# Product brief: reception guide robot

**Who and why**
- Town halls, hospitals and museums, which buy by public tender.
- They want a self-driving reception kiosk in the shape of a standing host. It greets visitors, answers questions, prints tickets, reads cards and leads people to a room on the same floor.
- Bids are scored on accessibility, upkeep by the building's own staff, and price.

**Volume and cost**
- 120 a year.
- Works cost up to €9,000; all tools and moulds together up to €40,000.

**Size and mass**
- Up to 700 mm wide and deep, 1,800 mm tall and 50 kg.
- Turns round between queue barriers 800 mm apart.

**Duty**
- 10 hours between charges at an average of 48 W, on 24 V.
- At least 0.7 m/s on level floor.
- Hard floors, short carpet, ramps of 1 in 12, door strips of 5 mm.

**Safety**
- Stays upright when a visitor presses the touchscreen with 30 N.
- Passes the 10 degree tilt test of IEC 60335-1, wheels chocked.
- With power cut, stops within 0.3 m on the level and holds on the ramp.
- Stops before a stair edge, and when it touches someone ahead.
- Emergency stop within reach of staff.

**Use and upkeep**
- Touchscreen of at least 19 inches.
- PIN keys and card reader between 750 and 1,100 mm above the floor, for wheelchair users.
- Staff change the paper or the battery within 10 minutes, with hand tools.

**Must fit**
- Paper rolls 80 mm wide; contactless cards at 13.56 MHz.
- Screens with a VESA 100 pattern.
- A charging dock with two sprung contacts, 142 and 160 mm above the floor.

**Maker**
- An equipment builder with machining, sheet metal, welding, plastics forming, woodworking, printing, coating and electronics assembly. Suppliers offer casting, moulding, extrusion, forging, gears and springs.

## Design

## What the building asks

The pieces add up to about 46 kg, so I size for 451 N. I estimate the centre of mass at 506 mm above the floor.

- Ramp of 1 in 12: 451 × sin 4.8° = 38 N.
- Touch at the screen's top edge: 30 N × 1.31 m = 39 N m.
- Tilt of 10 degrees: 451 × 0.506 × sin 10° = 40 N m.

## Choosing the layout

| Question | Taken | Alternative | Why it loses |
|---|---|---|---|
| Drive wheels | In the middle, with four casters | On the rear caster line, 223 mm back | The front hem sweeps 2 × (307 + 223) = 1,060 mm; the barriers leave 800 |
| Wheel mounting | Sprung trailing arms | Rigid | At a ramp's foot the wheels hang 208/12 × 238/446 = 9.2 mm clear |
| Large shells | Formed ABS | Injection moulding | Sixteen shells, some 600 mm tall; a few such moulds use up €40,000 |
| Arms | Fixed covers | Motor-driven | They have nothing to carry, and take power and guarding |

The robot turns about its middle. The screen's lower corners then sweep the largest circle, 713 mm.

## Keeping the wheels on the floor

Each 150 mm wheel trails from a pivot 150 mm ahead and 88 mm above the floor. It moves 11 mm up and 11 mm down, which covers the 9.2 mm. Spring and drive unit together put about 90 N on each wheel on level floor. Driving adds 88/150 = 0.59 of the pull to that load; braking takes as much off.

The hardest pull is both front casters meeting a 5 mm strip. A 50 mm wheel needs 0.75 of its load: 0.75 × 160 = 120 N. The drive wheels then carry about 165 N. At a friction of 0.6 they grip with 0.6 × 165 / (1 − 0.6 × 0.59) = 153 N. In reverse the pull eases the wheels instead: 0.6 × 165 / (1 + 0.6 × 0.59) = 73 N, while the rear casters need 0.75 × 131 = 98 N. So the robot can't back over a strip. Its routes must therefore cross strips only forward. Stronger springs would add grip, but they take load off the casters and so cut the small forward margin in the tilt test.

| Per wheel | Needed | Available |
|---|---|---|
| Ramp, with 9 N of rolling drag | 1.8 N m | 0.19 × 27 × 0.78 = 4 N m rated |
| Door strip, briefly | 4.5 N m | 9 N m peak |

At 3,000 rpm through 27:1 the robot does 0.87 m/s.

The wheel runs on its own axle in two 6002 bearings, so the gearbox carries torque only. If the robot tips onto one tyre and slides sideways on it with 271 N, the outer bearing takes up to (451 × 34.8 + 271 × 75)/24.3 = 1,480 N, against a static rating of about 2.8 kN.

Each motor has a spring-applied brake of 0.1 N m. Together they give 2 × 0.1 × 27/0.075 = 72 N at the floor, almost twice what the ramp asks.

## People, stairs and a tall figure

The casters stand 226 mm apart across and 446 mm along. The steel base plate, about 6.5 kg, puts mass low.

- **Touch.** The front casters carry at least 140 N, so they stay down to 140 × 0.446 = 62 N m.
- **Sideways tilt.** With the casters swung inward, the robot rolls until the far wheel hangs on its stop. It then holds about 451 × 0.098 = 44 N m.
- **Bumper.** The hem tray hangs on four rubber mounts and leads the skirt by 8 mm in front and behind. Opening a switch takes 4 × 3 N/mm × 2 mm = 24 N. Behind, a sonar should stop the robot first, but it can miss a leg, and a tray flush with the skirt would feel nothing there.
- **Stairs.** Two sensors look down beyond each caster. Straight ahead the inner one leads the caster's contact by 262 − 208 = 54 mm; at the worst angle one of them leads by an estimated 45 mm. Stopping from 0.3 m/s takes about 42 mm, which leaves 3 mm before a fall. Over floor that the depth camera has not seen the controller therefore holds the robot to 0.2 m/s, from which it stops in at most 42 × 0.2/0.3 = 28 mm.

## A steel mast inside a loose skin

A load-bearing skin would have to be stiff across every seam and around a service door. Two 25 × 2 mm square steel tubes carry screen, printer, shoulders and neck instead. The touch puts 30 N × 1.1 m = 33 N m on their feet: 16.5 N m on 1,308 mm³ each, or 13 MPa. Two tubes also leave the middle free for the printer.

Formed shells stray, so the removable backs are held through 8 mm holes by M4 screws with large washers. The seams set their position.

## Reaching screen, keys and paper

The 21.5 inch screen leans back 13 degrees. PIN pad and card reader sit under it, at 860 to 955 mm. The printer rides on a drawer slide. It comes back 135 mm, to just below a 230 × 290 mm door, so paper is loaded without opening the torso.

## Pieces, materials and processes

| Pieces | Material | Process | What it asks of the shape |
|---|---|---|---|
| Base plate | S235 steel, 4 mm | Laser, drilling | Flat; threads cut in the plate |
| Mast, neck | S235 steel | Sawn, laser-cut, welded | Square cuts, plate feet |
| Decks, shoulder bar, sled, head bracket | 5052 aluminium | Laser, one bend at most | Pressed-in nuts and standoffs |
| Battery tray and strap, baffle, screen brackets | DC01 steel | Laser, bending | One thickness per piece |
| Drive carriers, pivot blocks | 6061 aluminium | Milling | Inside corners with a cutter's radius |
| Hubs, rims, spacers, pillars | 6061 aluminium | Turning | Round, few chuckings |
| Axles, guide posts | 303 stainless steel | Turning; axle broached | Room for the broach to run out |
| Large shells | ABS | Forming, routing | One direction of draw, one-sided tool |
| Arms, door, collar, small fittings | PA12 | Powder printing | No feather edges |
| Ribs, slit floor and ceiling | ABS sheet | Laser | Flat |
| Visor, scanner window, fascia | Acrylic | Forming or laser | Visor on a polished tool |
| Screen frame | 5052 aluminium | Bent bar, laser-cut back, welded | Equal corners |
| Tyres | Rubber | Moulding | Parts in mid-tread |

At 120 a year, printing suits the arms and fittings, which would each need a mould. The large shells have enough area to repay a simple forming tool.

## Bought parts, power and cables

Bought parts include gear motors, casters, scanner, printer, PIN pad, card reader, displays, computers and battery. A pack of 24 V and 28 Ah gives 672 Wh. The skirt's back carries two charging strips at the dock's heights. They are 13 mm thick, so their faces lie 8 mm inside the hem; strips of 5 mm would lie 16 mm inside. How far the dock's contacts reach past the hem must still be asked of the buyers. The stop button in the upper back drops the drive supply and closes the brakes.

Motor leads hang in loops for the arms' swing. One trunk climbs behind the left upright in three clamps, and the head's leads go on through the neck tube. The charging panel's leads have slack, so the skirt's back comes off before it is unplugged.

## Building and opening it

1. Build the drive units, decks, mast and bonded shells on the bench.
2. Fit casters, drives, springs and decks to the base plate, then bolt on the mast.
3. Lower the skirt over the mast and hang the hem tray.
4. Add printer, shoulder bar, neck, torso front, screen and computer.
5. Close the torso's back; fit arms, head and visor.
6. Fit the battery last, then the skirt's back.

To change the battery, staff remove four skirt screws, then four strap screws through holes in the upper deck.

## Check against the brief

| Target | Verdict |
|---|---|
| 700 × 700 × 1,800 mm | Met: 622 × 614 × 1,600; the wider base may take up the 700, bumper included |
| 50 kg | To be weighed: about 46 kg by adding up; the wider base plate adds about 2, which leaves little for a wider skirt |
| Turn within 800 mm | Met: 713 |
| 0.7 m/s | Met: 0.87 |
| Ramp of 1 in 12 | Met: wheel travel 11 mm for 9.2; torque 4 N m for 1.8 |
| 5 mm strips, short carpet | To be tested; on a strip, 153 N of grip for 120 forward, but missed in reverse, 73 for 98 |
| 10 h at 48 W, 24 V | Met: 672/48 = 14 h with a new pack; at 80% of capacity it still gives 24 × 28 × 0.8 = 538 Wh, or 11.2 h. One of 20 Ah would give 10.0 h new, and miss it once worn |
| 30 N touch | Met: 39 N m against 62 |
| 10 degree tilt | To be tested; the margins are small, sideways and forward (about 44 N m for 40). The wider base must raise the sideways one; the forward one is to be worked out again from weighed caster loads |
| Stop within 0.3 m, hold on ramp | Hold met, 72 N for 38; stop about 0.25 m, to be tested |
| Stair edge, contact ahead | To be tested |
| Emergency stop | Met: upper back, 1,205 mm high |
| 19 inch screen | Met: 21.5 |
| Keys and reader at 750 to 1,100 mm | Met: 860 to 955 |
| Paper, cards, VESA 100, dock | Met: 80 mm printer, 13.56 MHz reader, holes 100 × 100 mm. Dock: strips at 142 and 160 mm as asked, but contact 8 mm inside the hem isn't shown |
| 10-minute changes | To be tested |
| 120 a year | Not shown: the processes suit the number, but hours per robot have to be worked out against the shop's capacity |
| €9,000 works cost; €40,000 tools | Not costed; formed shells and printed fittings serve them, but pieces, bought parts, labour and tools must be priced before release |

Weak spots that remain:

- A steady sideways push of about 35 N at the shoulder rolls the robot onto the near wheel's upper stop, and about 48 N tips it, by estimate. Casters set further apart would help, but the drive wheels and the round base leave little room. The base must therefore grow to the 700 mm allowed, with casters and drive wheels further apart across but not along, which would use up the 11 mm of wheel travel at a ramp's foot. Casters 75 mm further out on each side then hold about 451 × 0.173 = 78 N m, or 62 N at the shoulder; a leaning person can push harder, so the limits of 700 mm and 50 kg must be settled with the buyers before release.
- The near-flush hem cannot take up the stopping distance at speed. The controller therefore holds the robot to 0.1 m/s within 0.3 m of anything, and in reverse.
- The robot can't back over a 5 mm strip. Routes that cross strips only forward must be worked out before release.

A leaning person can still tip the robot, so that need is missed, and it holds up the release. The places of casters, drive wheels and skirt within 700 mm have to be worked out, with the wheel travel that they leave and their mass. The model that follows doesn't have the wider base yet.

design.py (build123d, millimetres) builds the pieces and their assembly, and ends with product, the parts list, where each made piece names the folder of its shop programs. Its other words: bodies: what moves as one, the first standing still; joins: how the copies of a body hold; joints: a tree, each at 0 in the pose drawn; stops: copies that meet at the end of a range; couples: gears, screws, belts and cables; rolls: how it runs on the floor; springs: their two ends; cables: drawn only; order: each copy with the way it comes from, and how far; show: about six seconds of the product at work; along: threaded on before the wire is fixed; yearly: how many are made in a year; spec: the ratings, loads, sizes and flows of such a product; drives: what moves each axis; tolerances: datums, sizes and fits that matter, by piece. Part 1 of 4:

FILE: design.py
"""Reception guide robot: a self-driving kiosk on two wheels on sprung trailing arms and four casters. It faces -y."""

import math
from functools import cache

from build123d import *


# The skirt is bonded upright in a fixture that carries its feet on their screw circle, with a methacrylate that fills what the panels stray
WALL, BOND, PLAY, SEAM = 3, 0.15, 0.3, 0.4  # shell wall, bond line, room round a spigot, open seam between panels
INNER = WALL + BOND  # depth under the skin of what is bonded inside a shell
STRIP = 2  # wall of strips and bonding flanges
LAND = 1  # a sintered piece ends in a land where its faces would run out to a feather edge
# z, half width, front, back, y of the widest line, fullness of the front and of the back (2: an ellipse)
BODY = [(70, 299, -299, 299, 0, 2, 2), (165, 297, -297, 297, 0, 2, 2), (250, 289, -289, 289, 0, 2, 2), (410, 262, -253, 248, 0, 2, 2),
        (530, 232, -216, 209, 0, 2, 2), (645, 200, -177, 171, 0, 2, 2), (690, 188, -165, 154, 2, 2, 2), (735, 176, -173, 145, 6, 2, 2),
        (780, 173, -185, 150, 4, 2, 2), (830, 185, -197, 158, -2, 2.1, 2.05), (900, 201, -187, 165, -9, 2.3, 2.1),
        (1000, 211, -170, 171, -19, 2.5, 2.2), (1100, 211, -154, 174, -30, 2.6, 2.2), (1200, 203, -138, 170, -40, 2.6, 2.2),
        (1350, 182, -111, 156, -56, 2.6, 2.2)]
HEM_UNDER, HEM_KNEE, HEM_TOP, HEM_R, HEM_CHAMFER, HEM_GAP = 47, 60, 86, 299, 10, 2
HEM_LEAD = 8  # the hem is flush at the sides; in front and behind it leads the skirt, so that it meets a wall or leg first
SLIT_LOW, SLIT_HIGH, SLIT_R, SLIT_END = 162, 195, 262, -9  # scanner slit: heights, radius of its back wall, y of its ends
SLIT_SEAMS, ENGRAVED = (38, 41, -38, -41), 0.3  # upright lines on that wall, in degrees from the front, and their depth
# Side arches, as y and z from the foot to the crown
ARCH_OUT = [(233, 60), (229, 160), (209, 266), (167, 383), (117, 471), (64, 529), (0, 555)]
ARCH_BEVEL = [(182.4, 70), (201.5, 383), (229.5, 606)]  # the outer arch as x and z; the front and back panels run out on it in a bevel
ARCH_IN = [(219, 60), (215, 160), (196, 266), (150, 383), (100, 458), (54, 503), (0, 522)]
LAP = 14  # how far a joint strip or spigot reaches under a panel
# Edges of the waist collar, as y and z from front to back
WAIST_LOW = [(-215, 645), (-167, 669), (-91, 702), (5, 722), (90, 713), (152, 697), (200, 681)]
WAIST_HIGH = [(-215, 675), (-169, 719), (-91, 786), (19, 820), (90, 808), (153, 779), (200, 750)]
BAND_LOW, BAND_HIGH = 655, 832
TORSO_LEAN, TORSO_HIGH = 6, 579  # the side seam leans forward, square to the sloping shoulders
TORSO = Location((0, 10, 720), (TORSO_LEAN, 0, 0))
COVER_THICK, COVER_ROUND, COVER_WALL, COVER_LAP = 10, 15, 2, 3
CHEST_LEAN, CHEST_WIDE, CHEST_HIGH, CHEST_CORNER, CHEST_RIM = 9, 310, 376, 24, 7
CHEST = Location((0, -203, 845), (90 - CHEST_LEAN, 0, 0))  # console face: x across, y up the face, z out of it
FASCIA_THICK, FASCIA_HIGH = 2, 150
SLOT_Z, SLOT_WIDE, SLOT_HIGH = 804, 112, 12  # paper slot
SCREEN_LEAN, SCREEN_WIDE, SCREEN_HIGH, SCREEN_THICK, SCREEN_RIM, SCREEN_CORNER = 13, 552, 338, 20, 4, 10
SCREEN_VIEW, SCREEN_STEP = (500, 284), 0.5  # the field inside its border
SCREEN = Location((0, -170.5, 1138), (90 - SCREEN_LEAN, 0, 0))  # middle of its back; z toward the visitor
# Arm sections: length along it, y and z of the crook's side, y and z of the elbow's side, inner and outer x
ARM = [(0, -6, 1279, 28, 1279, 146, 176), (25, -28, 1268, 50, 1268, 156, 220), (55, -38, 1244, 62, 1244, 163, 247), (100, -42, 1195, 64, 1195, 174, 264),
       (170, -42, 1120, 53, 1120, 193, 281), (240, -42, 1046, 38, 1046, 210, 296), (300, -41, 997, 26, 983, 221, 306), (335, -43, 985, 20, 932, 223, 311),
       (370, -50, 981, -8, 895, 223, 311), (410, -63, 987, -55, 902, 220, 305), (460, -92, 1005, -98, 931, 206, 289),
       (520, -134, 1032, -147, 975, 187, 267), (580, -184, 1068, -197, 1012, 171, 249)]
ELBOW_FROM, ELBOW_TO, ARM_WALL, SPIGOT = 300, 410, 2, 6
UPPER_ARM, FOREARM = Location((263, -7, 990), (-4, -13, 0)), Location((262, -59, 945), (54, -18, 0))  # z runs along each, from the elbow
# Head outlines as y and z, from the face over the crown: in the middle, and at the ear panel's rim, its bead and its lens
HEAD = [(-176, 1467), (-159, 1529), (-114, 1574), (-52, 1593), (12, 1599), (76, 1597), (134, 1578), (159, 1523), (147, 1461),
        (111, 1409), (58, 1373), (1, 1344), (-62, 1334), (-121, 1356), (-164, 1403)]
EAR = [(-137, 1466), (-126, 1514), (-94, 1550), (-47, 1565), (1, 1570), (50, 1573), (98, 1562), (123, 1522), (110, 1476),
        (80, 1437), (42, 1406), (0, 1382), (-48, 1370), (-94, 1383), (-127, 1419)]
EAR_BEAD = [(-111, 1471), (-105, 1505), (-80, 1530), (-47, 1542), (-11, 1546), (25, 1547), (59, 1541), (80, 1514), (72, 1480),
        (47, 1454), (18, 1433), (-12, 1414), (-46, 1404), (-80, 1410), (-104, 1436)]
EAR_LENS = [(-87, 1471), (-81, 1496), (-64, 1515), (-41, 1526), (-15, 1531), (10, 1530), (36, 1526), (52, 1509), (47, 1484),
        (30, 1465), (9, 1450), (-13, 1436), (-37, 1427), (-62, 1429), (-80, 1447)]
EAR_NOTCH = [(0, 1487), (14, 1445), (36, 1462)]
HEAD_HALF, EAR_RIM, VISOR_HALF, VISOR_GAP = 90, 3, 83, 0.6
EAR_EDGE = 2.5  # the ear panel ends in its land so far inside its outline, on a ring of the same colour
VISOR_LEDGE, LEDGE_OUTER, HELMET_STRAP = 6, 87.5, 20  # inside the helmet: a ledge's lap under the visor and its outer x, and the strap behind the seam
STRAP_ZONE = [(34, 1620), (34, 1500), (52, 1300), (200, 1300), (200, 1620)]  # the strap runs from under the visor's upper end to the neck
VISOR_CHIN = [(-88, 1322), (-94, 1362), (-122, 1402)]  # arcs that end the visor, seen from the side
VISOR_CROWN = [(-16, 1556), (30, 1579), (52, 1612)]
VISOR = Location((0, 0, 1470), (90 - 6, 0, 0))  # the visor is drawn along this z, a little above level
NECK_Y, NECK_D, NECK_FLARE, NECK_BLEND, NECK_SEAM = 5, 106, 150, 10, 13  # the blend under the helmet, and the height of the seam over the flare
BLEND_Y, BLEND_D = 3, 114  # the circle on which that blend ends in its land

# ---- Chassis
BASE_Z, BASE_THICK, BASE_R = 70, 4, 291
BASE_CHAMFER, BASE_WINDOW = 0.5, 64  # breaks the rim and every opening that a hand enters; the two openings under the battery
BASE_TOP = BASE_Z + BASE_THICK
SCANNER_DECK_Z, UPPER_DECK_Z, DECK_THICK, DECK_R = 151, 200, 3, 240
SCANNER_Z, DECK_TOP = SCANNER_DECK_Z + DECK_THICK, UPPER_DECK_Z + DECK_THICK
CLEAR = {3: 3.4, 4: 4.5, 5: 5.5, 6: 6.6, 8: 9}  # clearance holes, ISO 273 medium
SUNK_M4 = 9  # countersink for ISO 10642
STANDOFF_HOLE, STANDOFF_LONG, BOARD_THICK = 4.2, 12, 1.6  # self-clinching M3 standoffs
CLINCH_HOLE, RIVET_NUT_HOLE, BUSHING_HOLE = 5.4, 7, 28  # self-clinching M4 nuts, M5 blind rivet nuts, snap bushings for cables
INSERTS = {3: (4, 5), 4: (5, 6), 5: (6.4, 9.5)}  # hole and length of heat-set inserts
FLOAT = {4: 8, 5: 8}  # holes under large washers, which take up what formed and bonded shells stray
INSERT_FLANGE_D, INSERT_FLANGE = 10, 1  # of the skirt's inserts


def corners(x, y, at=(0, 0)):
    """Four places at plus and minus x and y about a middle."""
    return [(at[0] + a * x, at[1] + b * y) for b in (-1, 1) for a in (1, -1)]


def pair(x, y):
    return [(x, y), (-x, y)]


def from_front(radius, turns):
    """Places on a circle, in degrees from the front over +x."""
    return [(radius * math.sin(math.radians(turn)), -radius * math.cos(math.radians(turn))) for turn in turns]


def circle_of(diameter, count, start=0):
    return [(diameter / 2 * math.cos(turn := math.radians(start + 360 * k / count)), diameter / 2 * math.sin(turn)) for k in range(count)]


CASTERS, CASTER_D, CASTER_WIDE, CASTER_TRAIL = corners(113, 223), 50, 28, 15
CASTER_PLATE, CASTER_PLATE_THICK, CASTER_HOLES = 60, 2.5, corners(23, 23)
PILLAR_THREAD, STANDOFF_THREAD, POST_THREAD = (8, 22), (5, 12), (6, 17)  # size and depth
PILLARS, PILLAR_D = corners(90, 60), 20
DECK_STANDOFFS, SCANNER_STANDOFFS, STANDOFF_D = pair(178, 140), pair(188, -104) + pair(55, -215), 12
SCANNER_Y, SCANNER_D, SCANNER_HIGH, SCANNER_WAY = -185, 76, 41, 82
SCANNER_HOLES = corners(21, 21, (0, SCANNER_Y))
BAFFLE_Y, BAFFLE_WIDE, BAFFLE_THICK, BAFFLE_HOLES = -76, 436, 1, [(x, -88) for x in (-190, 0, 190)]
BATTERY, BATTERY_Y, TRAY_THICK, STRAP_WIDE = (270, 90, 94), 145, 1.5, 60
FOAM, FOAM_FITTED, FOAM_WIDE = 3, 2, 14  # strips in tray and strap take up the pack's tolerance
STRAP_HOLES = corners(18, 60, (0, BATTERY_Y))
DRIVER_AT, DRIVER, DRIVER_HOLES, UNIT_FLANGE = (110, -124), (130, 80, 32), corners(59, 30), 3
CONVERTER_AT, CONVERTER, CONVERTER_HOLES = (192, 0), (90, 58, 26), corners(39, 22)  # steadies the printer's 24 V
# Both boards lie at the back, so that a hand in the skirt's opening reaches every plug
POWER_AT, POWER_BOARD, POWER_HOLES = (50, 144), (170, 96), [*corners(80, 43), (1, 17), (27, -38)]
CONTROL_AT, CONTROL_BOARD, CONTROL_HOLES = (-103, 140), (120, 70), corners(55, 30)
POWER_PLUGS = {"battery": (66, 38), "switch": (51, 38), "charger": (8, 33), "printer": (-12, 38), "drives": (-71, 27), "stop": (-74, 11), "buttons": (-74, -4),
               "left brake": (-76, -19), "right brake": (-76, -30), "chassis": (-52, -42), "navigator": (7, -41), "computer": (52, -41)}
POWER_LINK = ("DRIVES_SENSE", "MID_SENSE", "RUN_SENSE", "RELEASE_SENSE", "+5V", "GND", "ENABLE", "DOCK_SENSE", "SOCKET_SENSE", "GND")  # the cores between the two boards
CONTROL_PLUGS = {"right encoder": (-34, 29), "drives": (-19, 29), "power": (0, 29), "navigator": (19, 29), "left encoder": (34, 29), "battery": (-50, 8), "bumper": (-50, -8),
                 **{f"cliff {k + 1}": (50, 14.4 - 9.6 * k) for k in range(4)},
                 **{name: (32.5 - 13 * k, -29) for k, name in enumerate(("sonar 4", "sonar 3", "dock", "sonar 5", "sonar 1", "sonar 2"))}}
NAVIGATOR_AT, NAVIGATOR, NAVIGATOR_HOLES = (-110, -124), (130, 80, 28), corners(59, 30)
MOTOR_WAY, SENSOR_WAY, FLOOR_WAY = (0, 0), (0, -100), (-123, -42)  # the leads of the drives, the scanner and the floor's sensors rise here
FOOT_R, FOOT_TURNS, FOOT_WIDE = 274, (41, -41, 125, -125), 56  # skirt feet, in degrees from the front
SKIRT_SCREWS = from_front(FOOT_R, FOOT_TURNS)
HEM_MOUNTS, MOUNT_D, MOUNT_LONG = from_front(271, (60, -60, 140, -140)), 10, BASE_Z - HEM_UNDER - WALL  # rubber, 3 N/mm each in shear
BUMPER_R, BUMPER_TURNS, BUMPER_SWITCH, BUMPER_LEVER, BUMPER_HOLES = 272, (0, 69, -69, 180), (28, 16, 10), (34, 13), [(11.1, 5.15), (-11.1, -5.15)]  # V3 microswitches, and the tip of their leaf
# Two cliff sensors look down beyond each caster, one on either side of its track: at any angle to an edge, one of them leads the first wheel by 45
CLIFF_INNER, CLIFF_OUTER, CLIFF_D, CLIFF_VIEW = corners(100, 262), corners(205, 191), 12, 9
CLIFF_SENSORS = CLIFF_INNER + CLIFF_OUTER
HEM_OPENING, HEM_SCALLOP = 252, 34
LEDGE_THICK, LEDGE_END = 6, -26.8  # floor and ceiling of the scanner slit
PANE_THICK, PANE_SWEEP, SONAR_Z, SONAR_D, SONAR_LONG, SONAR_TURNS = 2, 168, 171, 10, 12, (20, 60, -20, -60)
DOCK_WINDOW, DOCK_Z, DOCK_FACE = (124, 100), 150, 286  # charging panel
CONTACT, CONTACT_ZS, CONTACT_HOLES = (90, 10, 13), (160, 142), pair(35, 0)
DOCK_ROW, SWITCH_X, JACK_X, BEACON_X, REAR_SONAR_X = 118, 36, 0, -22, -44
BUTTON_ROW, RESET_X, RESET_D, ROCKER_HOLE = 182, -36, 12, (19.2, 12.9)
KEY_SWITCH = (16, 15, 18)  # the brake release, over the main switch: thread, width over its flats, length

# ---- Drive unit. Places along the axle are measured from the robot's middle
WHEEL_D, WHEEL_WIDE, WHEEL_X, RIM_D, TYRE_SHOULDER = 150, 48, 197, 102, 10
AXLE_Z = WHEEL_D / 2
RATIO, MOTOR_D, GEARBOX_LONG, MOTOR_LONG, BRAKE_LONG, ENCODER_LONG, GEARBOX_SEAT = 27, 42, 38, 61, 14, 10, 8
GEARBOX_PILOT, GEARBOX_HOLES, SHAFT_D, SHAFT_LONG = 25, circle_of(35, 4, 45), 8, 20  # face of a 42 mm planetary gearbox
KEY_WIDE, KEY_LONG, KEY_TOP, KEYWAY_TOP, KEYWAY_LONG, BROACH_ROOM = 3, 14, 5.2, 5.4, 18, 11.5  # its key, DIN 6885 3 x 3 x 14, bears 105 MPa at the peak torque
# Each wheel trails from a pivot ahead of it. It drops 9.7 at the foot of a 5 degree ramp and rises as much on its crest, or 10 on a sill, with all casters on the floor.
# Driving presses the wheel down with 0.59 of its pull, which gives grip at a sill; braking eases it as much, and so keeps the rear casters on the floor
PIVOT_Y, PIVOT_Z, POST_Y, DROP, RISE, BUFFER_D, BUFFER_THICK = -150, 88, 54, 11, 11, 21.5, 4
DROP_TURN, RISE_TURN = (round(math.degrees(travel / -PIVOT_Y), 2) for travel in (DROP, RISE))
DROP_GAP, RISE_GAP = (round((POST_Y + BUFFER_D / 2 - PIVOT_Y) * math.tan(math.radians(turn)), 1) for turn in (DROP_TURN, RISE_TURN))  # at the buffers
EAR_LOW = BASE_TOP + BUFFER_THICK + DROP_GAP - AXLE_Z
CARRIER_X, CARRIER_THICK, CARRIER_HUB, CARRIER_UNDER, CARRIER_END, SADDLE = 138, 22, 33, -25, 67, 33
PIVOT_PIN, PIVOT_BOSS, PIVOT_BUSH = (12, 50), 12, (14, 9, 20, 1)  # wrapped flanged bush ISO 3547, 12 x 14 x 9, flange 20 x 1
FORK_GAP = CARRIER_THICK + 2 * PIVOT_BUSH[3] + 0.3
FORK, FORK_FRONT, FORK_WEB, FORK_CHEEK = (PIVOT_PIN[1], 46, 28), -27, 12, 18.5  # the pivot block: size, its front from the pivot, its web, the middle of a cheek
FORK_SCREWS, FORK_THREAD = pair(FORK_CHEEK, -21) + pair(FORK_CHEEK, 13), (5, 11)
FORK_DOWELS, DOWEL, DOWEL_DEEP, DOWEL_HOLE = pair(FORK_CHEEK, -11), (4, 10), 8, 4.1  # they slip into the base plate, and hold the toe within 0.16 degrees
HUB_X = CARRIER_X + CARRIER_THICK
REGISTER_D, REGISTER_DEEP, HUB_FLANGE_D, HUB_FLANGE, HUB_D, HUB_LONG, HUB_LIP, HUB_HOLES = 44, 2.5, 62, 6, 40, 34, 3, circle_of(53, 4, 45)
HUB_THREAD = 13
BEARING_BORE, BEARING_D, BEARING_WIDE, END_PLAY = 15, 32, 9, 0.2  # 6002-2RS
INNER_BEARING_X, OUTER_BEARING_X = HUB_X - REGISTER_DEEP + END_PLAY, HUB_X + HUB_LONG - HUB_LIP - BEARING_WIDE
SPACER_LONG = OUTER_BEARING_X - INNER_BEARING_X - BEARING_WIDE
AXLE_X, AXLE_FLANGE_D, AXLE_FLANGE, AXLE_PILOT, WEB_X, WEB, WHEEL_HOLES = 142, 42, 6, 20, 202, 6, circle_of(31, 4, 45)
CLIP_D, CLIP_THICK, CLIP_GROOVE = 14.3, 1, 1.1  # DIN 471, 15 mm
GUARD_D, GUARD_LONG = 48, 16
POST_X, POST_D, POST_PLAY, BUSH_D, BUSH_BORE, BUSH_FLANGE, SEAT_FLANGE = CARRIER_X + CARRIER_THICK / 2, 10, 0.2, 18, 15.5, 2, 3
POSTS, PIVOTS = pair(POST_X, POST_Y), pair(POST_X, PIVOT_Y)
SPRING_D, SPRING_WIRE, SPRING_COILS, SPRING_FREE = 26, 2, 8, 121  # 50 N, so that a wheel bears 90 N on a level floor, 60 N at full drop and 120 N at full rise
SPRING_FOOT_D = 30  # the spring slides 2 on it as the arm swings
SPRING_Z = AXLE_Z + SADDLE + BUSH_FLANGE
SPRING_FITTED = UPPER_DECK_Z - SEAT_FLANGE - SPRING_Z
SPRING_SEAT_Z = SPRING_Z + RISE_GAP + BUFFER_THICK

# ---- Mast and what it carries
TUBE, TUBE_WALL, UPRIGHT_X, UPRIGHT_Y = 25, 2, 75, -15
CLAMP_ZS, CLAMP_HIGH, TRUNK_WAY = (520, 690, 850), 14, (UPRIGHT_X, 16)  # the trunk of cables climbs behind the left upright
MAST_FOOT, MAST_CAP, SHELF_Z, SHELF_THICK, BAR_Z, BAR_THICK = 5, 5, 766, 4, 1258, 4
MAST_Z, SHELF_TOP, BAR_TOP = DECK_TOP + MAST_FOOT, SHELF_Z + SHELF_THICK, BAR_Z + BAR_THICK
GUSSET, GUSSET_THICK = (48, 200), 3
BAR_HALF, BAR_FRONT, BAR_BACK = 162, -85, 64  # shoulder bar
PEG_YS, PEG_D, PEG_FLAT, PEG_HOLE, PEG_FROM, PEG_TO, PEG_SCREW_X = (-6, 28), 20, 8, 22, 108, 222, 135  # each arm's two pegs lie under the bar by a flat
PEG_Z = BAR_Z - PEG_FLAT
ARM_SCREWS = [(side * PEG_SCREW_X, y) for side in (1, -1) for y in PEG_YS]
RIB_THICK, RIB_INSIDE, FRONT_RIB_HOLES, BACK_RIB_HOLES = 6, 122, pair(138, -72), pair(135, 54)
NECK_TUBE, NECK_WALL, NECK_FOOT, NECK_SQUARE, NECK_FLANGE, HEAD_Z, HEAD_SEAT = 45, 2, 3, 60, 5, 1380, 5
NECK_HOLES, HEAD_HOLES, NECK_NOTCH = corners(50, 20), corners(21, 21), NECK_SQUARE / 2 + WALL + PLAY
BRACKET_THICK, BRACKET_HIGH, BRACKET_BOLTS, VESA = 2, 126, (1095, 1180), corners(50, 50)  # VESA 100
PRINTER_HOLES, PRINTER_FRONT, ROLL_D, ROLL_Y, ROLL_HIGH = corners(51, 25, (0, -70)), -166, 80, -72, 44  # 80 mm paper
SLIDE, SLIDE_Y, SLIDE_TRAVEL, SLIDE_WALL = (45, 150, 12.7), -75, 135, 1.2  # draws the printer back to the service door
SLIDE_HOLES, SLED_HOLES, SLED, SLED_THICK = [(0, SLIDE_Y + y) for y in (-56, 56)], [(0, SLIDE_Y + y) for y in (-32, 32)], (116, 132), 3
SLED_Z = SHELF_TOP + SLIDE[2]
PRINTER_Z = SLED_Z + SLED_THICK
BEZEL_HOLES, BEZEL_FOOT, BEZEL_FLOAT, SHOULDER_D = pair(70, -122), 5, 2.5, 6  # the bezel's feet slide up and down on shoulder screws
RACK_Z, RACK, RACK_THICK, RACK_HOLES = 1013, (176, 216), 2, corners(UPRIGHT_X, 62)  # computer plate, wholly behind the service door
RACK_ACCESS, ACCESS_D = pair(VESA[0][0], 35), 16  # a driver passes here to the screen's lower screws, and over the plate to its upper ones
# Boards on that plate: middle, size, holes
COMPUTER = ((0, -38), (130, 100), corners(60, 45))
VOICE = ((-32, 75), (66, 56), corners(28, 23))
USB_HUB = ((38, 75), (50, 56), corners(20, 23))
RACK_STANDOFFS = [(at[0] + x, at[1] + y) for at, _, holes in (COMPUTER, VOICE, USB_HUB) for x, y in holes]
SCREEN_BACK = 1.5
PAD_X, PAD_Y, PAD, PAD_TILT, PAD_HOLES, READER_DEEP = 81, 63, (102, 96), 7, corners(44, 41), 14
PAD_WINDOW = (276, 108, 10.5)
HAND_AT, HAND = (212, -108), (88, 98)
SPEAKER_AT, SPEAKER_D = pair(100, 188), 50
DOOR, DOOR_Z, DOOR_LEDGE, DOOR_MAGNETS = (230, 290), 996, 16, [(26, 1132), (-26, 1132)]
HOOK_XS, HOOK_WIDE, HOOK_NECK, HOOK_LAP = (45, -45), 24, 6, 9  # on the door's lower edge
LOCK_Z, LOCK_BODY, LOCK_GRIP, LOCK_SQUARE, CAM = 1102, (19, 16, 16), 5, 8, (36, 18, 2)  # cam lock for a 19 x 16 double-D hole: thread, flats, length; its cam: reach, width, thickness
SEAM_STRIP = (125, 495)  # backs the torso's side seams between these heights in its frame
MAGNET_D, MAGNET_THICK = 8, 2
STOP_Z, STOP_WELL, STOP_DEEP = 1205, 76, 22
TORSO_SCREWS, BAND_SCREWS, STRIP_SCREWS = pair(25, 805), pair(45, 678), pair(37, 160)  # hold the backs of torso and skirt, as turn and z
FACE_Y, FACE_Z, FACE, FACE_THICK, FACE_HOLES = -80, 1460, (114, 184), 6, corners(40, 50)  # 8 inch display
FACE_DRIVER = ((0, 0), (60, 54), corners(25, 22))
EYE_Z, SENSE_X, MASK_THICK = 1563, 28, 2  # camera, presence sensor and depth camera
MIKE_PORT = 3
MIKE_AT, MIKE_D, MIKE_PORTS = (0, 82, 1582), 60, circle_of(44, 12, 15) + circle_of(26, 8, 22.5)
EAR_RING, EAR_MAGNETS, EAR_MAGNET_INSET, EAR_SEAT_D = 1, (36, 150, 228, 312), 10.5, 13
NAIL_NOTCH, NAIL_OFFSET = 12, 2  # diameter of the notch that lifts an ear, and how far its centre lies outside the rim
LAMP_AT, LAMP_BOARD, LAMP_HOLES, LAMP_PLUG = (84, -25, 1477), (64, 134), [(0, 61), (0, -61)], (0, -48)


def eased(rows, at):
    """The columns of a table at a value of its first column, on a smooth curve through the rows."""
    k = min(max(sum(row[0] <= at for row in rows) - 1, 0), len(rows) - 2)

    def slope(i, column):
        a, b, c = rows[min(max(i - 1, 0), len(rows) - 3):][:3]
        first, second = (b[column] - a[column]) / (b[0] - a[0]), (c[column] - b[column]) / (c[0] - b[0])
        return first + (second - first) * (2 * rows[i][0] - a[0] - b[0]) / (c[0] - a[0])

    step = rows[k + 1][0] - rows[k][0]
    t = (at - rows[k][0]) / step
    return [(1 + 2 * t) * (1 - t) ** 2 * rows[k][c] + t * t * (3 - 2 * t) * rows[k + 1][c] + step * t * (1 - t) * ((1 - t) * slope(k, c) - t * slope(k + 1, c))
            for c in range(1, len(rows[0]))]


def around(outline, turn, grown=0):
    """The point (y, z) of a smooth closed outline through an odd number of points, grown outward."""
    if grown:
        (y, z), (y0, z0), (y1, z1) = (around(outline, turn + d) for d in (0, -1, 1))
        step = math.hypot(y1 - y0, z1 - z0)
        return y - grown * (z1 - z0) / step, z + grown * (y1 - y0) / step
    count = len(outline)
    weights = [(1 + 2 * sum(math.cos(m * (math.radians(turn) - k * math.tau / count)) for m in range(1, count // 2 + 1))) / count for k in range(count)]
    return tuple(sum(w * p[c] for w, p in zip(weights, outline)) for c in (0, 1))


def body_point(turn, z):
    """The skin of skirt, waist and torso; turn runs from the back (0) over +x."""
    half, front, back, widest, front_full, back_full = eased(BODY, z)
    across, along = math.sin(math.radians(turn)), math.cos(math.radians(turn))
    deep, full = (back - widest, back_full) if along > 0 else (widest - front, front_full)
    reach = (abs(across / half) ** full + abs(along / deep) ** full) ** (-1 / full)
    return Vector(reach * across, widest + reach * along, z)


def arm_point(turn, length):
    crook_y, crook_z, outer_y, outer_z, inner_x, outer_x = eased(ARM, length)
    across, along = (1 + math.sin(math.radians(turn))) / 2, (1 - math.cos(math.radians(turn))) / 2
    return Vector(inner_x + (outer_x - inner_x) * across, crook_y + (outer_y - crook_y) * along, crook_z + (outer_z - crook_z) * along)


def head_point(turn, x):
    """The helmet is crowned from ear to ear."""
    share = 0.7 * (x / HEAD_HALF) ** 2 + 0.3 * (x / HEAD_HALF) ** 8
    return Vector(x, *(a + (b - a) * share for a, b in zip(around(HEAD, turn + 230), around(EAR, turn + 230, EAR_RIM))))


def under(point, turn, station, depth):
    """The point of a section that lies so deep under the skin."""
    spot = point(turn, station)
    if not depth:
        return spot
    along = (point(turn + 1, station) - point(turn - 1, station)).normalized()
    normal = along.cross(point(turn, station + 0.5) - point(turn, station - 0.5)).normalized()
    inward = point(turn + 180, station) - spot
    inward = (inward - along * inward.dot(along)).normalized()
    return spot + inward * (depth / abs(inward.dot(normal)))


def ring_of(points):
    """A smooth closed wire through points."""
    return Wire([Edge.make_spline(points, periodic=True, parameters=list(range(len(points) + 1)))])


@cache
def lofted(point, first, last, steps, depth=0, count=24):
    """A smooth solid through even sections of a skin, so deep under it."""
    stations = [first + (last - first) * k / steps for k in range(steps + 1)]
    return Solid.make_loft([ring_of([under(point, 360 * k / count, station, depth) for k in range(count)]) for station in stations])


def skirt(depth=0):
    return lofted(body_point, 74 - depth, 734 + depth, 40, depth)


def waist(depth=0):
    return lofted(body_point, 630 - depth, 860 + depth, 14, depth)


def torso(depth=0):
    return lofted(body_point, 680 - depth, 1340 + depth, 28, depth, 32)


def head(depth=0):
    return lofted(head_point, -HEAD_HALF - depth / 4, HEAD_HALF + depth / 4, 18, depth, 30)


def arm(first, last, depth=0):
    """A length of the arm. Its sections fan out round the elbow, so the skin is one patch through their points."""
    steps = max(round((last - first) / 10), 4)
    skin = Face.make_surface_from_array_of_points([[under(arm_point, 15 * k, first + (last - first) * step / steps, depth) for k in range(25)] for step in range(steps + 1)], 0.05, min_deg=3, max_deg=5)
    ends = [Face(Wire([edge])) for edge in skin.edges() if (edge @ 0 - edge @ 1).length < 0.01]
    return Solid(Shell([skin, *ends])).fix()


def slab(x0, x1, y0, y1, z0, z1):
    return Solid.make_box(x1 - x0, y1 - y0, z1 - z0, Plane((x0, y0, z0)))


def rod(start, way, long, d):
    return Solid.make_cylinder(d / 2, long, Plane(start, z_dir=way))


def across(edges, x0=-330, x1=330):
    """An outline in y and z, drawn out along x."""
    return Solid.extrude(Plane.YZ.offset(x0) * Face(Wire(edges)), (x1 - x0, 0, 0))


def lines(*points):
    return [Edge.make_line(a, b) for a, b in zip(points, points[1:])]


def arch_outline(half, grown=0):
    """What lies under a side arch, as y and z."""
    points = [Vector(-y, z) for y, z in half] + [Vector(y, z) for y, z in half[-2::-1]]
    ways = [(points[min(k + 1, len(points) - 1)] - points[max(k - 1, 0)]).normalized() for k in range(len(points))]
    points = [p + Vector(-way.Y, way.X) * grown for p, way in zip(points, ways)]
    return Face(Wire([Edge.make_spline(points[::-1]), Edge.make_line(points[0], points[-1])]))


def arch(half, grown=0):
    return across(arch_outline(half, grown).edges())


def between_arches():
    """The front and back panels lie inside this, seen from the front."""
    arcs = [Edge.make_three_point_arc(*[(side * x, z) for x, z in ARCH_BEVEL]) for side in (1, -1)]
    outline = Wire([*arcs, *lines(arcs[0] @ 1, (230, 740), (-230, 740), arcs[1] @ 1), *lines(arcs[0] @ 0, arcs[1] @ 0)])
    return Solid.extrude(Plane.XZ.offset(-330) * Face(outline), (0, -660, 0))


def waist_edge(points, raised=0):
    return Edge.make_spline([Vector(y, z + raised) for y, z in points])


def below(points, raised=0):
    """What lies under an edge of the waist collar."""
    edge = waist_edge(points, raised)
    return across([edge, *lines(edge @ 1, (330, 600), (330, 0), (-330, 0), (-330, 600), edge @ 0)])


def slit(grown=0):
    radius, middle = (SLIT_HIGH - SLIT_LOW) / 2, (SLIT_HIGH + SLIT_LOW) / 2
    low, high = (SLIT_END - radius, SLIT_LOW - grown), (SLIT_END - radius, SLIT_HIGH + grown)
    return across([Edge.make_three_point_arc(low, (SLIT_END + grown, middle), high), *lines(high, (-330, high[1]), (-330, low[1]), low)])


def window(plane, wide, high, corner, first, last):
    """A rounded opening on a plane, between two depths along its normal."""
    with BuildPart() as opening:
        with BuildSketch(plane.offset(first)):
            RectangleRounded(wide, high, corner)
        extrude(amount=last - first)
    return opening.part


def facing(turn, z, depth=0):
    """The plane so deep under the body's skin, with its normal outward."""
    normal = (body_point(turn, z + 1) - body_point(turn, z - 1)).cross(body_point(turn + 1, z) - body_point(turn - 1, z)).normalized()
    return Plane(body_point(turn, z) - normal * depth, z_dir=normal)


def on_torso(turn, z):
    """The plane through a point of the torso's front or back, square to the draw of its halves."""
    return Plane(body_point(turn, z), x_dir=(1, 0, 0), z_dir=Plane(TORSO).y_dir * math.cos(math.radians(turn)))


@cache
def layer(skin, outer, inner):
    return skin(outer) - skin(inner)


def mirrored(piece):
    with BuildPart() as other:
        add(piece.mirror(Plane.YZ))
    return other.part


def moved_to(frame, piece):
    """The piece in the coordinates of the frame that it is made in."""
    with BuildPart() as own:
        add(piece.moved(frame.inverse()))
    return own.part


# ---- Skirt

def hem_section(depth):
    """Half the section of the hem tray's outside, or of the room so deep inside it."""
    with BuildSketch() as section:
        lean = math.tan(math.radians(3)) * (HEM_TOP - HEM_KNEE)
        Polygon((-10, HEM_UNDER), (HEM_R - HEM_CHAMFER, HEM_UNDER), (HEM_R - lean, HEM_KNEE), (HEM_R + lean, 2 * HEM_TOP - HEM_KNEE), (-10, 2 * HEM_TOP - HEM_KNEE), align=None)
        fillet(section.vertices().filter_by(lambda v: v.X > 0 and v.Y < HEM_TOP), 8)
        if depth:
            offset(amount=-depth, kind=Kind.INTERSECTION)
        split(bisect_by=Plane.YZ)
    return Plane.XZ * section.sketch


def hem_body(depth=0):
    """Two half rounds with a short straight between them."""
    left, right = hem_section(depth), Rot(0, 0, 180) * hem_section(depth)
    with BuildPart() as body:
        revolve(Pos(0, HEM_LEAD) * left, Axis((0, HEM_LEAD, 0), (0, 0, 1)), 180)
        extrude(Pos(0, HEM_LEAD) * left + Pos(0, HEM_LEAD) * right, amount=2 * HEM_LEAD, dir=(0, -1, 0))
        revolve(Pos(0, -HEM_LEAD) * right, Axis((0, -HEM_LEAD, 0), (0, 0, 1)), 180)
    return body.part


def hem_opening():
    """Clears wheels and casters over the bumper's whole stroke, and the cliff sensors' view"""
    with BuildSketch() as opening:
        Circle(HEM_OPENING)
        with Locations(*CASTERS):
            SlotCenterToCenter(2 * HEM_LEAD, 2 * HEM_SCALLOP, rotation=90)
        for x, y in CLIFF_SENSORS:
            SlotCenterPoint((0.9 * x, 0.9 * y), (x, y), 2 * CLIFF_VIEW)
    return opening.sketch


def make_hem_tray():
    """Closes the skirt underneath and is its bumper. It hangs on rubber mounts: 20 to 30 N shift it the 2 mm that open a switch, it is level with the skirt after 8,
    and it ends on the base plate's edge after 12."""
    with BuildPart() as tray:
        add(hem_body())
        add(hem_body(WALL), mode=Mode.SUBTRACT)
        split(bisect_by=Plane.XY.offset(HEM_TOP - HEM_GAP), keep=Keep.BOTTOM)
        with BuildSketch(Plane.XY.offset(HEM_UNDER)):
            add(hem_opening())
            with Locations(*HEM_MOUNTS):
                Circle(CLEAR[4] / 2)
        extrude(amount=HEM_KNEE - HEM_UNDER, mode=Mode.SUBTRACT)
    return tray.part


def make_skirt_front():
    with BuildPart() as panel:
        add(layer(skirt, 0, WALL))
        add(slab(-320, 320, -320, -SEAM / 2, SLIT_HIGH, 740), mode=Mode.INTERSECT)
        add(below(WAIST_LOW), mode=Mode.INTERSECT)
        add(between_arches(), mode=Mode.INTERSECT)
    return panel.part


DOCK = Plane((0, DOCK_FACE, DOCK_Z), x_dir=(1, 0, 0), z_dir=(0, 1, 0))


def screw_holes(screws, diameter):
    """Holes square to the skin, in the open shell."""
    with Locations(*[facing(turn, z).location for turn, z in screws]):
        Hole(diameter / 2, 10)


def make_skirt_back():
    """Comes off with four screws, and bares battery, fuses and the boards on the upper deck. It is set by its seams: each screw floats 2 every way under its washer."""
    with BuildPart() as panel:
        add(layer(skirt, 0, WALL))
        add(between_arches(), mode=Mode.INTERSECT)
        add(slab(-320, 320, SEAM / 2, 320, HEM_TOP, 740), mode=Mode.INTERSECT)
        add(below(WAIST_LOW), mode=Mode.INTERSECT)
        add(window(DOCK, *DOCK_WINDOW, 8, -20, 20), mode=Mode.SUBTRACT)
        screw_holes(BAND_SCREWS + STRIP_SCREWS, FLOAT[4])
    return panel.part


def make_skirt_apron():
    """The front of the skirt under the scanner slit."""
    half = math.sqrt(HEM_R ** 2 - ARCH_OUT[0][0] ** 2)
    with BuildPart() as panel:
        add(layer(skirt, 0, WALL))
        add(slab(-half, half, -320, 0, HEM_TOP, SLIT_LOW), mode=Mode.INTERSECT)
    return panel.part


@cache
def make_side_panel_left():
    with BuildPart() as panel:
        add(layer(skirt, 0, WALL))
        add(slab(100, 320, -320, 320, HEM_TOP, 740), mode=Mode.INTERSECT)
        add(arch(ARCH_IN), mode=Mode.INTERSECT)
        add(slit(), mode=Mode.SUBTRACT)
    return panel.part


def make_side_panel_right():
    return mirrored(make_side_panel_left())


def strip_outline():
    with BuildSketch() as outline:
        add(arch_outline(ARCH_OUT, LAP))
        with Locations((0, ARCH_OUT[-1][1])):
            Rectangle(2 * LAP, BAND_LOW - 2 - ARCH_OUT[-1][1], align=(Align.CENTER, Align.MIN))
        fillet(outline.vertices().filter_by(lambda v: abs(v.X) < LAP + 1 and v.Y < 600), 12)
        add(arch_outline(ARCH_IN, -LAP), mode=Mode.SUBTRACT)
        Rectangle(600, HEM_TOP, align=(Align.CENTER, Align.MIN), mode=Mode.SUBTRACT)
        Rectangle(300, SLIT_HIGH, align=(Align.MAX, Align.MIN), mode=Mode.SUBTRACT)
    return outline.face()


@cache
def make_arch_strip_left():
    """Bonded under the side panel and the skirt's front; the skirt's back is screwed onto it. Its tongue backs the seam above the arch."""
    with BuildPart() as strip:
        extrude(Plane.YZ.offset(100) * strip_outline(), amount=220)
        add(layer(skirt, INNER, INNER + STRIP), mode=Mode.INTERSECT)
        screw_holes(STRIP_SCREWS[:1], CLEAR[4])
    return strip.part


def make_arch_strip_right():
    return mirrored(make_arch_strip_left())


def foot_block():
    """The block of a skirt foot that stands on the base plate, drawn at the front."""
    with BuildPart() as block:
        with BuildSketch(Plane.YZ):
            Polygon((10 - FOOT_R, BASE_TOP), (10 - FOOT_R, BASE_TOP + 16), (4.5 - HEM_R, BASE_TOP + 24), (4.5 - HEM_R, HEM_TOP), (-BASE_R, HEM_TOP), (-BASE_R, BASE_TOP), align=None)
        extrude(amount=10, both=True)
        add([rod((0, -FOOT_R, BASE_TOP), (0, 0, 1), INSERTS[5][1] + 1, INSERTS[5][0]), rod((0, -FOOT_R, BASE_TOP), (0, 0, 1), 14, CLEAR[5])], mode=Mode.SUBTRACT)
        add(rod((0, -FOOT_R, BASE_TOP), (0, 0, 1), INSERT_FLANGE, INSERT_FLANGE_D + 2 * PLAY), mode=Mode.SUBTRACT)
    return block.part


def make_skirt_foot():
    """Bonded inside the skirt. The front two also join the apron to the side panels, and show between them."""
    with BuildPart() as foot:
        add(layer(skirt, INNER, INNER + STRIP + 1))
        add(slab(-FOOT_WIDE / 2, FOOT_WIDE / 2, -320, 0, HEM_TOP, SLIT_LOW), mode=Mode.INTERSECT)
        add(foot_block())
    return foot.part


def sonar_place(turn):
    return Rot(0, 0, turn) * Pos(0, -SLIT_R, SONAR_Z) * Rot(90, 0, 0)


def skin_ring(z, depth):
    """The body's level section so deep under its skin, on the floor's plane."""
    return Face(ring_of([under(body_point, -360 * k / 32, z, depth) - Vector(0, 0, z) for k in range(32)]))


def slit_ledge(top, lap_from, lap_to):
    """Bonded by its edge inside the panels, and notched where a strip or foot laps under them."""
    with BuildPart() as ledge:
        with BuildSketch():
            add(skin_ring(top, INNER))
            Circle(SLIT_R + BOND, mode=Mode.SUBTRACT)
            with Locations((0, LEDGE_END - BOND)):
                Rectangle(700, 400, align=(Align.CENTER, Align.MIN), mode=Mode.SUBTRACT)
        extrude(amount=LEDGE_THICK)
        with BuildSketch():
            with Locations((0, -lap_from)):
                Rectangle(700, lap_to - lap_from, align=(Align.CENTER, Align.MAX))
            add(skin_ring(top, INNER + STRIP + 1 + PLAY), mode=Mode.SUBTRACT)
        extrude(amount=LEDGE_THICK, mode=Mode.SUBTRACT)
    return ledge.part


def make_slit_floor():
    return slit_ledge(SLIT_LOW, 198, 244)


def make_slit_ceiling():
    return slit_ledge(SLIT_HIGH + LEDGE_THICK, 190, 244)


@cache
def make_slit_end_left():
    """Closes the round end of the scanner slit."""
    with BuildPart() as end:
        add(skirt(INNER) & slab(SLIT_R - 20, 320, LEDGE_END, SLIT_END + LAP, SLIT_LOW - LEDGE_THICK, SLIT_HIGH + LEDGE_THICK))
        add(skirt(INNER + WALL) - slit(WALL), mode=Mode.SUBTRACT)
        add(rod((0, 0, 0), (0, 0, 1), 300, 2 * (SLIT_R - WALL)), mode=Mode.SUBTRACT)
        add(slit() - rod((0, 0, 0), (0, 0, 1), 300, 2 * SLIT_R), mode=Mode.SUBTRACT)
    return end.part


def make_slit_end_right():
    return mirrored(make_slit_end_left())


def make_scanner_window():
    """Grey acrylic that passes the scanner's infrared beam; it joins the slit's floor and ceiling."""
    with BuildPart() as pane:
        with BuildSketch(Plane.XZ.rotated((0, 0, -90 - PANE_SWEEP / 2))):
            with Locations((SLIT_R - PANE_THICK / 2, (SLIT_LOW + SLIT_HIGH) / 2)):
                Rectangle(PANE_THICK, SLIT_HIGH - SLIT_LOW + 2 * LEDGE_THICK)
        revolve(axis=Axis.Z, revolution_arc=PANE_SWEEP)
        add([sonar_place(turn) * rod((0, 0, -5), (0, 0, 1), 10, SONAR_D + PLAY) for turn in SONAR_TURNS], mode=Mode.SUBTRACT)
        add([Rot(0, 0, turn) * slab(-SEAM / 2, SEAM / 2, -SLIT_R - 1, ENGRAVED - SLIT_R, SLIT_LOW, SLIT_HIGH) for turn in SLIT_SEAMS], mode=Mode.SUBTRACT)
    return pane.part


def dock_place(x, z):
    return Pos(x, DOCK_FACE, z) * Rot(-90, 0, 0)


def double_d(diameter, flats, first, last):
    """The barrel of a lock or key switch along z, or its hole: two flats keep it from turning."""
    return rod((0, 0, first), (0, 0, 1), last - first, diameter) & slab(-flats / 2, flats / 2, -diameter, diameter, first, last)


def make_charging_panel():
    """Insulating block in the skirt's back"""
    wide, high = DOCK_WINDOW
    with BuildPart() as panel:
        add(layer(skirt, INNER, INNER + STRIP) & window(DOCK, wide + 2 * LAP, high + 2 * LAP - 2, 12, -30, 20))
        add(skirt(0.2) & window(DOCK, wide - 2 * PLAY, high - 2 * PLAY, 8, -WALL, 20))
        add(window(DOCK, wide - 8, high - 8, 5, 0, 20), mode=Mode.SUBTRACT)
        add([dock_place(x, z) * rod((0, 0, 1), (0, 0, -1), 10, CLEAR[3]) for z in CONTACT_ZS for x, _ in CONTACT_HOLES], mode=Mode.SUBTRACT)
        add([dock_place(x, DOCK_ROW) * rod((0, 0, 1), (0, 0, -1), 10, d) for x, d in ((JACK_X, 8.2), (BEACON_X, 8.2), (REAR_SONAR_X, SONAR_D + 0.2))], mode=Mode.SUBTRACT)
        add(dock_place(RESET_X, BUTTON_ROW) * rod((0, 0, 1), (0, 0, -1), 10, RESET_D + 0.2), mode=Mode.SUBTRACT)
        add(dock_place(SWITCH_X, BUTTON_ROW) * double_d(KEY_SWITCH[0] + PLAY, KEY_SWITCH[1] + PLAY, -10, 1), mode=Mode.SUBTRACT)  # 16 mm key switch
        with Locations(dock_place(SWITCH_X, DOCK_ROW)):
            Box(*ROCKER_HOLE, 20, mode=Mode.SUBTRACT)  # 19 x 13 rocker switch
    return panel.part


def make_charging_contact():
    with BuildPart() as contact:
        with BuildSketch():
            SlotOverall(*CONTACT[:2])
            with Locations(*CONTACT_HOLES):
                Circle(3 / 2, mode=Mode.SUBTRACT)
        extrude(amount=CONTACT[2])
    return contact.part


def waist_band(side):
    """Laps under skirt and torso and joins them: it is bonded to the skirt's front, and the other three shells close on it."""
    near, far = sorted((side * BOND / 2, side * 300))
    return layer(waist, INNER, INNER + WALL) & slab(-300, 300, near, far, BAND_LOW, BAND_HIGH)


def band_notch():
    """Clears the paper's way, as x and z"""
    with BuildSketch() as notch:
        Polygon((-95, 765), (95, 765), (165, 860), (-165, 860), align=None)
        fillet(notch.vertices(), 12)
    return Plane.XZ * notch.face()


def make_waist_band_front():
    with BuildPart() as band:
        add(waist_band(-1))
        extrude(band_notch(), amount=300, both=True, mode=Mode.SUBTRACT)
    return band.part


def make_waist_band_back():
    with BuildPart() as band:
        add(waist_band(1))
        screw_holes(TORSO_SCREWS + BAND_SCREWS, CLEAR[4])
    return band.part


def make_screw_boss():
    with BuildPart() as boss:
        Cylinder(6, 7, align=(Align.CENTER, Align.CENTER, Align.MAX))
        Hole(INSERTS[4][0] / 2)
    return boss.part


# ---- Torso

def torso_half(side):
    """The front (-1) or back (1) shell, trimmed at seam, shoulders and waist."""
    near, far = sorted((side * SEAM / 2, side * 300))
    return (layer(torso, 0, WALL) & (TORSO * slab(-300, 300, near, far, -35, TORSO_HIGH))) - below(WAIST_HIGH)


def chest_opening():
    """Behind the console and the screen"""
    with BuildSketch(Plane(TORSO * Rot(90, 0, 0))) as opening:
        with Locations((0, 152)):
            Rectangle(280, 208, align=(Align.CENTER, Align.MIN))
            Rectangle(196, 356, align=(Align.CENTER, Align.MIN))
        fillet(opening.vertices(), 11)
    return opening.sketch


def paper_slot():
    return window(on_torso(180, SLOT_Z), SLOT_WIDE + 2 * PLAY, SLOT_HIGH + 2 * PLAY, SLOT_HIGH / 2, -30, 10)


def make_torso_front():
    with BuildPart() as shell:
        add(torso_half(-1))
        extrude(chest_opening(), amount=300, mode=Mode.SUBTRACT)
        add(paper_slot(), mode=Mode.SUBTRACT)
    return moved_to(TORSO, shell.part)


def door_opening(grown=0):
    return window(on_torso(0, DOOR_Z), DOOR[0] + 2 * grown, DOOR[1] + 2 * grown, 24 + grown, -90, 30)


def stop_well(grown=0):
    plane = on_torso(0, STOP_Z)
    return rod(plane.origin + plane.z_dir * 10, -plane.z_dir, 60, STOP_WELL + 2 * grown)


def make_torso_back():
    with BuildPart() as shell:
        add(torso_half(1))
        add([door_opening(), stop_well()], mode=Mode.SUBTRACT)
        add([rod((-250, y, PEG_Z), (1, 0, 0), 500, PEG_HOLE) for y in PEG_YS], mode=Mode.SUBTRACT)
        screw_holes(TORSO_SCREWS, FLOAT[4])
    return moved_to(TORSO, shell.part)


@cache
def make_seam_strip_left():
    """Bonded behind the side edge of the torso's front; the back closes over it"""
    with BuildPart() as strip:
        add(layer(torso, INNER, INNER + 2 * STRIP) & (TORSO * slab(100, 300, -LAP, LAP, *SEAM_STRIP)))
    return moved_to(TORSO, strip.part)


def make_seam_strip_right():
    return mirrored(make_seam_strip_left())


SILL = on_torso(0, DOOR_Z).location * Pos(0, DOOR[1] / 2)  # the lower edge of the door's opening; y runs down
LOCK = Location(Plane(facing(0, LOCK_Z, 0.5).origin, x_dir=(-1, 0, 0), z_dir=facing(0, LOCK_Z).z_dir))  # the seat of the lock's head; y runs up


def hook_room(x, first, last, grown=0):
    """A hook's width, between two heights under the sill."""
    return SILL * slab(x - HOOK_WIDE / 2 - grown, x + HOOK_WIDE / 2 + grown, first, last, -70, 0)

def make_door_frame():
    """Ledge of the service door, with notches for its hooks, pockets for its magnets, and a ramped keeper for the lock's cam"""
    with BuildPart() as frame:
        add(layer(torso, INNER, INNER + WALL) & door_opening(12))
        with BuildSketch(Plane(LOCK * Pos(0, CAM[0] + 4) * Rot(90, 0, 0))):
            Polygon((14, -4.5), (-20, -4.5), (-20, 4 - LOCK_BODY[2]), (-8, -LOCK_BODY[2]), (14, -LOCK_BODY[2]), align=None)
        extrude(amount=DOOR_LEDGE + 4)
        add([door_opening(-DOOR_LEDGE), *[hook_room(x, -2 * DOOR_LEDGE, 0, 1) for x in HOOK_XS]], mode=Mode.SUBTRACT)
        for turn, z in DOOR_MAGNETS:
            seat = facing(turn, z, INNER)
            add(rod(seat.origin + seat.z_dir, -seat.z_dir, 1 + WALL + MAGNET_THICK - INNER, MAGNET_D + 0.2), mode=Mode.SUBTRACT)
    return frame.part


def make_service_door():
    """Reaches the printer, the computer's boards and the screen's screws, and vents them. It hooks behind the frame below and is locked above;
    unlocked, it stays on its magnets until it is pulled by the key"""
    plane = on_torso(0, DOOR_Z)
    with BuildPart() as door:
        add(layer(torso, 0, WALL) & door_opening(-0.6))
        with BuildSketch(plane.offset(20)):
            with Locations((0, -40)), GridLocations(0, 10, 1, 7):
                SlotOverall(100, 4)
        extrude(amount=-50, mode=Mode.SUBTRACT)
        for x in HOOK_XS:
            add((layer(torso, WALL / 2, INNER + 2 * WALL + 1) & hook_room(x, -1 - HOOK_NECK, HOOK_LAP)) - (hook_room(x, -1, 2 * HOOK_LAP, 1) - torso(INNER + WALL + PLAY)))
        add(LOCK * rod((0, 0, -1), (0, 0, -1), LOCK_GRIP - 1, 30))
        add([LOCK * rod((0, 0, 0), (0, 0, 1), 2, 24), LOCK * double_d(LOCK_BODY[0] + PLAY, LOCK_BODY[1] + PLAY, -10, 1)], mode=Mode.SUBTRACT)
        for turn, z in DOOR_MAGNETS:
            seat = facing(turn, z, WALL - MAGNET_THICK)
            add(rod(seat.origin, -seat.z_dir, 4, MAGNET_D + 0.2), mode=Mode.SUBTRACT)
    return door.part


STOP = on_torso(0, STOP_Z).offset(-STOP_DEEP)


def make_stop_button_well():
    """Sinks the stop button into the back"""
    with BuildPart() as well:
        add(layer(torso, INNER, INNER + STRIP) & stop_well(10))
        add(torso(0.2) & rod(STOP.origin - STOP.z_dir * WALL, STOP.z_dir, 50, STOP_WELL - 2 * PLAY))
        add(rod(STOP.origin, STOP.z_dir, 50, STOP_WELL - 2 * WALL), mode=Mode.SUBTRACT)
        add(rod(STOP.origin + STOP.z_dir, -STOP.z_dir, 10, 22.3), mode=Mode.SUBTRACT)  # 22 mm panel hole
    return well.part


def rib(side, holes):
    """Bonded under the top edge of a torso half and screwed to the shoulder bar"""
    top = BAR_TOP + RIB_THICK
    with BuildPart() as piece:
        with BuildSketch():
            add(skin_ring(top, INNER))
            with Locations((0, 18)):
                RectangleRounded(2 * RIB_INSIDE, 226, 70, mode=Mode.SUBTRACT)
            with Locations((0, eased(BODY, top)[3] + 4 * side)):
                Rectangle(500, 300, align=(Align.CENTER, Align.MIN if side > 0 else Align.MAX), mode=Mode.INTERSECT)
            pierce((CLEAR[4], holes), (13, ARM_SCREWS))
        extrude(amount=RIB_THICK)
    return piece.part


def make_front_rib():
    return rib(-1, FRONT_RIB_HOLES)


def make_back_rib():
    return rib(1, BACK_RIB_HOLES)


def shoulder_ring(depth, raised):
    """The torso's top edge, so far inside its skin, in the frame of the torso."""
    plane, points = Plane(TORSO), []
    for k in range(32):
        z = 1300
        for _ in range(4):
            spot = plane.to_local_coords(under(body_point, 360 * k / 32, z, depth))
            z += TORSO_HIGH - spot.Z
        points.append(Vector(spot.X, spot.Y, TORSO_HIGH + raised))
    return ring_of(points)


def shoulder_dome(depth=0):
    """The cover's outside, or what lies so deep under it."""
    radius = COVER_ROUND - depth
    return Solid.make_loft([shoulder_ring(COVER_ROUND - 3.2 - radius * math.cos(slope), COVER_THICK - COVER_ROUND + radius * math.sin(slope))
                            for slope in map(math.radians, range(0, 91, 15))])


COVER_TOP = Plane(TORSO * Pos(0, 0, TORSO_HIGH + COVER_THICK))
NECK_SEAT = Plane(Axis((0, NECK_Y, 0), (0, 0, 1)).intersect(COVER_TOP), x_dir=(1, 0, 0), z_dir=COVER_TOP.z_dir)


def make_shoulder_cover():
    """A lid over the rims of both torso halves; the neck collar holds it down."""
    with BuildPart() as cover:
        add(shoulder_dome())
        add(shoulder_dome(COVER_WALL), mode=Mode.SUBTRACT)
        split(bisect_by=Plane.XY.offset(TORSO_HIGH - COVER_LAP))
        with Locations(TORSO.inverse() * NECK_SEAT.location):
            Hole(NECK_D / 2 - WALL)
    return cover.part


def console_outline(inset):
    """The console's face, which dips in the middle where it meets the round belly."""
    with BuildSketch() as outline:
        RectangleRounded(CHEST_WIDE, CHEST_HIGH, CHEST_CORNER, align=(Align.CENTER, Align.MIN))
        with BuildLine():
            ThreePointArc((-80, 0), (0, -11), (80, 0))
            Line((80, 0), (-80, 0))
        make_face()
        fillet(outline.vertices().filter_by(lambda v: abs(v.X) < 81 and v.Y < 1), 120)
        offset(amount=-inset)
    return outline.sketch


def chest_body(depth=0):
    """The console's sides run back level and flare into the torso."""
    with BuildPart() as body:
        for back in (FASCIA_THICK + depth, 35, 70, 105 + depth):
            with BuildSketch(Plane.XY.offset(-back)), Locations((0, back * math.tan(math.radians(CHEST_LEAN)))):
                add(console_outline(depth - 0.03 * back - 8 * (back / 105) ** 2))
        loft()
        fillet(body.faces().sort_by(Axis.Z)[-1].edges(), 6 - depth)
    return body.part


PIN_PAD = Pos(-PAD_X, PAD_Y, -11) * Rot(-PAD_TILT, 0, 0)  # the pocket floors, on the console's face
READER = Pos(PAD_X, PAD_Y, -READER_DEEP)


def console_windows():
    """For the pads' carrier, the screen's brackets and the speakers"""
    with BuildSketch() as windows:
        with Locations((0, PAD_Y)):
            RectangleRounded(*PAD_WINDOW)
        with Locations((0, 296)):
            RectangleRounded(196, 144, 10.5)
        with Locations(*SPEAKER_AT):
            Circle(SPEAKER_D / 2 - 3)
    return windows.sketch


def make_console_housing():
    with BuildPart() as housing:
        add(chest_body())
        add([chest_body(WALL), CHEST.inverse() * torso(-BOND)], mode=Mode.SUBTRACT)
        extrude(console_windows(), amount=-FASCIA_THICK - WALL - 1, mode=Mode.SUBTRACT)
    return housing.part


def make_pad_carrier():
    """Sinks the PIN pad and the card reader behind the fascia."""
    with BuildPart() as carrier:
        with BuildSketch(Plane.XY.offset(-FASCIA_THICK)), Locations((0, PAD_Y)):
            RectangleRounded(*PAD_WINDOW)
            offset(amount=-2 * PLAY)
        extrude(amount=-WALL)
        for place in (PIN_PAD, READER):
            add(window(Plane(place), PAD[0] + 6, PAD[1] + 6, 4, -WALL, 30) & slab(-200, 200, 0, 200, -60, -3))
            add([window(Plane(place), PAD[0] + 0.8, PAD[1] + 0.8, 1.5, 0, 30), window(Plane(place), 78, 72, 3, -10, 1)], mode=Mode.SUBTRACT)
            add([place * rod((x, y, 1), (0, 0, -1), 10, CLEAR[3]) for x, y in PAD_HOLES], mode=Mode.SUBTRACT)
    return carrier.part


def make_console_fascia():
    with BuildPart() as fascia:
        with BuildSketch():
            add(console_outline(CHEST_RIM))
            Rectangle(400, 2 * FASCIA_HIGH, mode=Mode.INTERSECT)
            with Locations(*pair(PAD_X, PAD_Y)):
                RectangleRounded(PAD[0] + 0.8, PAD[1] + 0.8, 1.5, mode=Mode.SUBTRACT)
        extrude(amount=FASCIA_THICK)
    return fascia.part


def make_paper_bezel():
    """Lines the paper slot, with a funnel from the printer. Its feet steady the torso's front on the shelf, and leave its height to the rib."""
    plane, sole = on_torso(180, SLOT_Z), SHELF_TOP + BEZEL_FLOAT
    with BuildPart() as bezel:
        add(layer(torso, INNER, INNER + WALL) & window(plane, 168, 40, 5, -60, 10))
        add(torso(0.2) & window(plane, SLOT_WIDE, SLOT_HIGH, SLOT_HIGH / 2 - PLAY, -22, 10))
        add(window(plane, 96, 4, 1.5, -30, 10), mode=Mode.SUBTRACT)
        for back, wide, high, corner in ((23, 100, 10, 2.5), (14, 95, 3, 1)):
            with BuildSketch(plane.offset(-back)):
                RectangleRounded(wide, high, corner)
        loft(mode=Mode.SUBTRACT)
        for x, y in BEZEL_HOLES:
            add(across(lines((y + 9, sole), (y + 9, sole + BEZEL_FOOT), (y - 9, sole + BEZEL_FOOT), (y - 22, SLOT_Z + 12), (y - 70, SLOT_Z + 12), (y - 70, SLOT_Z - 16),
                             (y - 36, SLOT_Z - 16), (y - 22, sole), (y + 9, sole)), x - 7, x + 7) & torso(INNER + 1))
            add(rod((x, y, SHELF_TOP), (0, 0, 1), 12, SHOULDER_D + 1), mode=Mode.SUBTRACT)
    return bezel.part


# ---- Arms: covers only, each sintered in three lengths that plug together

def arm_way(length, way):
    """The direction of the arm's middle, toward the shoulder (-1) or the hand (1)."""
    here, there = (arm_point(90, station) + arm_point(270, station) for station in (length, length + way * SPIGOT))
    return (there - here).normalized()


def arm_spigot(length, way, depth, more=0):
    ring = ring_of([under(arm_point, 15 * k, length, depth) for k in range(24)])
    return Solid.extrude(Face(ring.translate(arm_way(length, way) * -more)), arm_way(length, way) * (SPIGOT + 2 * more))


def peg_place(side, y):
    return upright_frame((side * PEG_FROM, y, PEG_Z), (side, 0, 0))
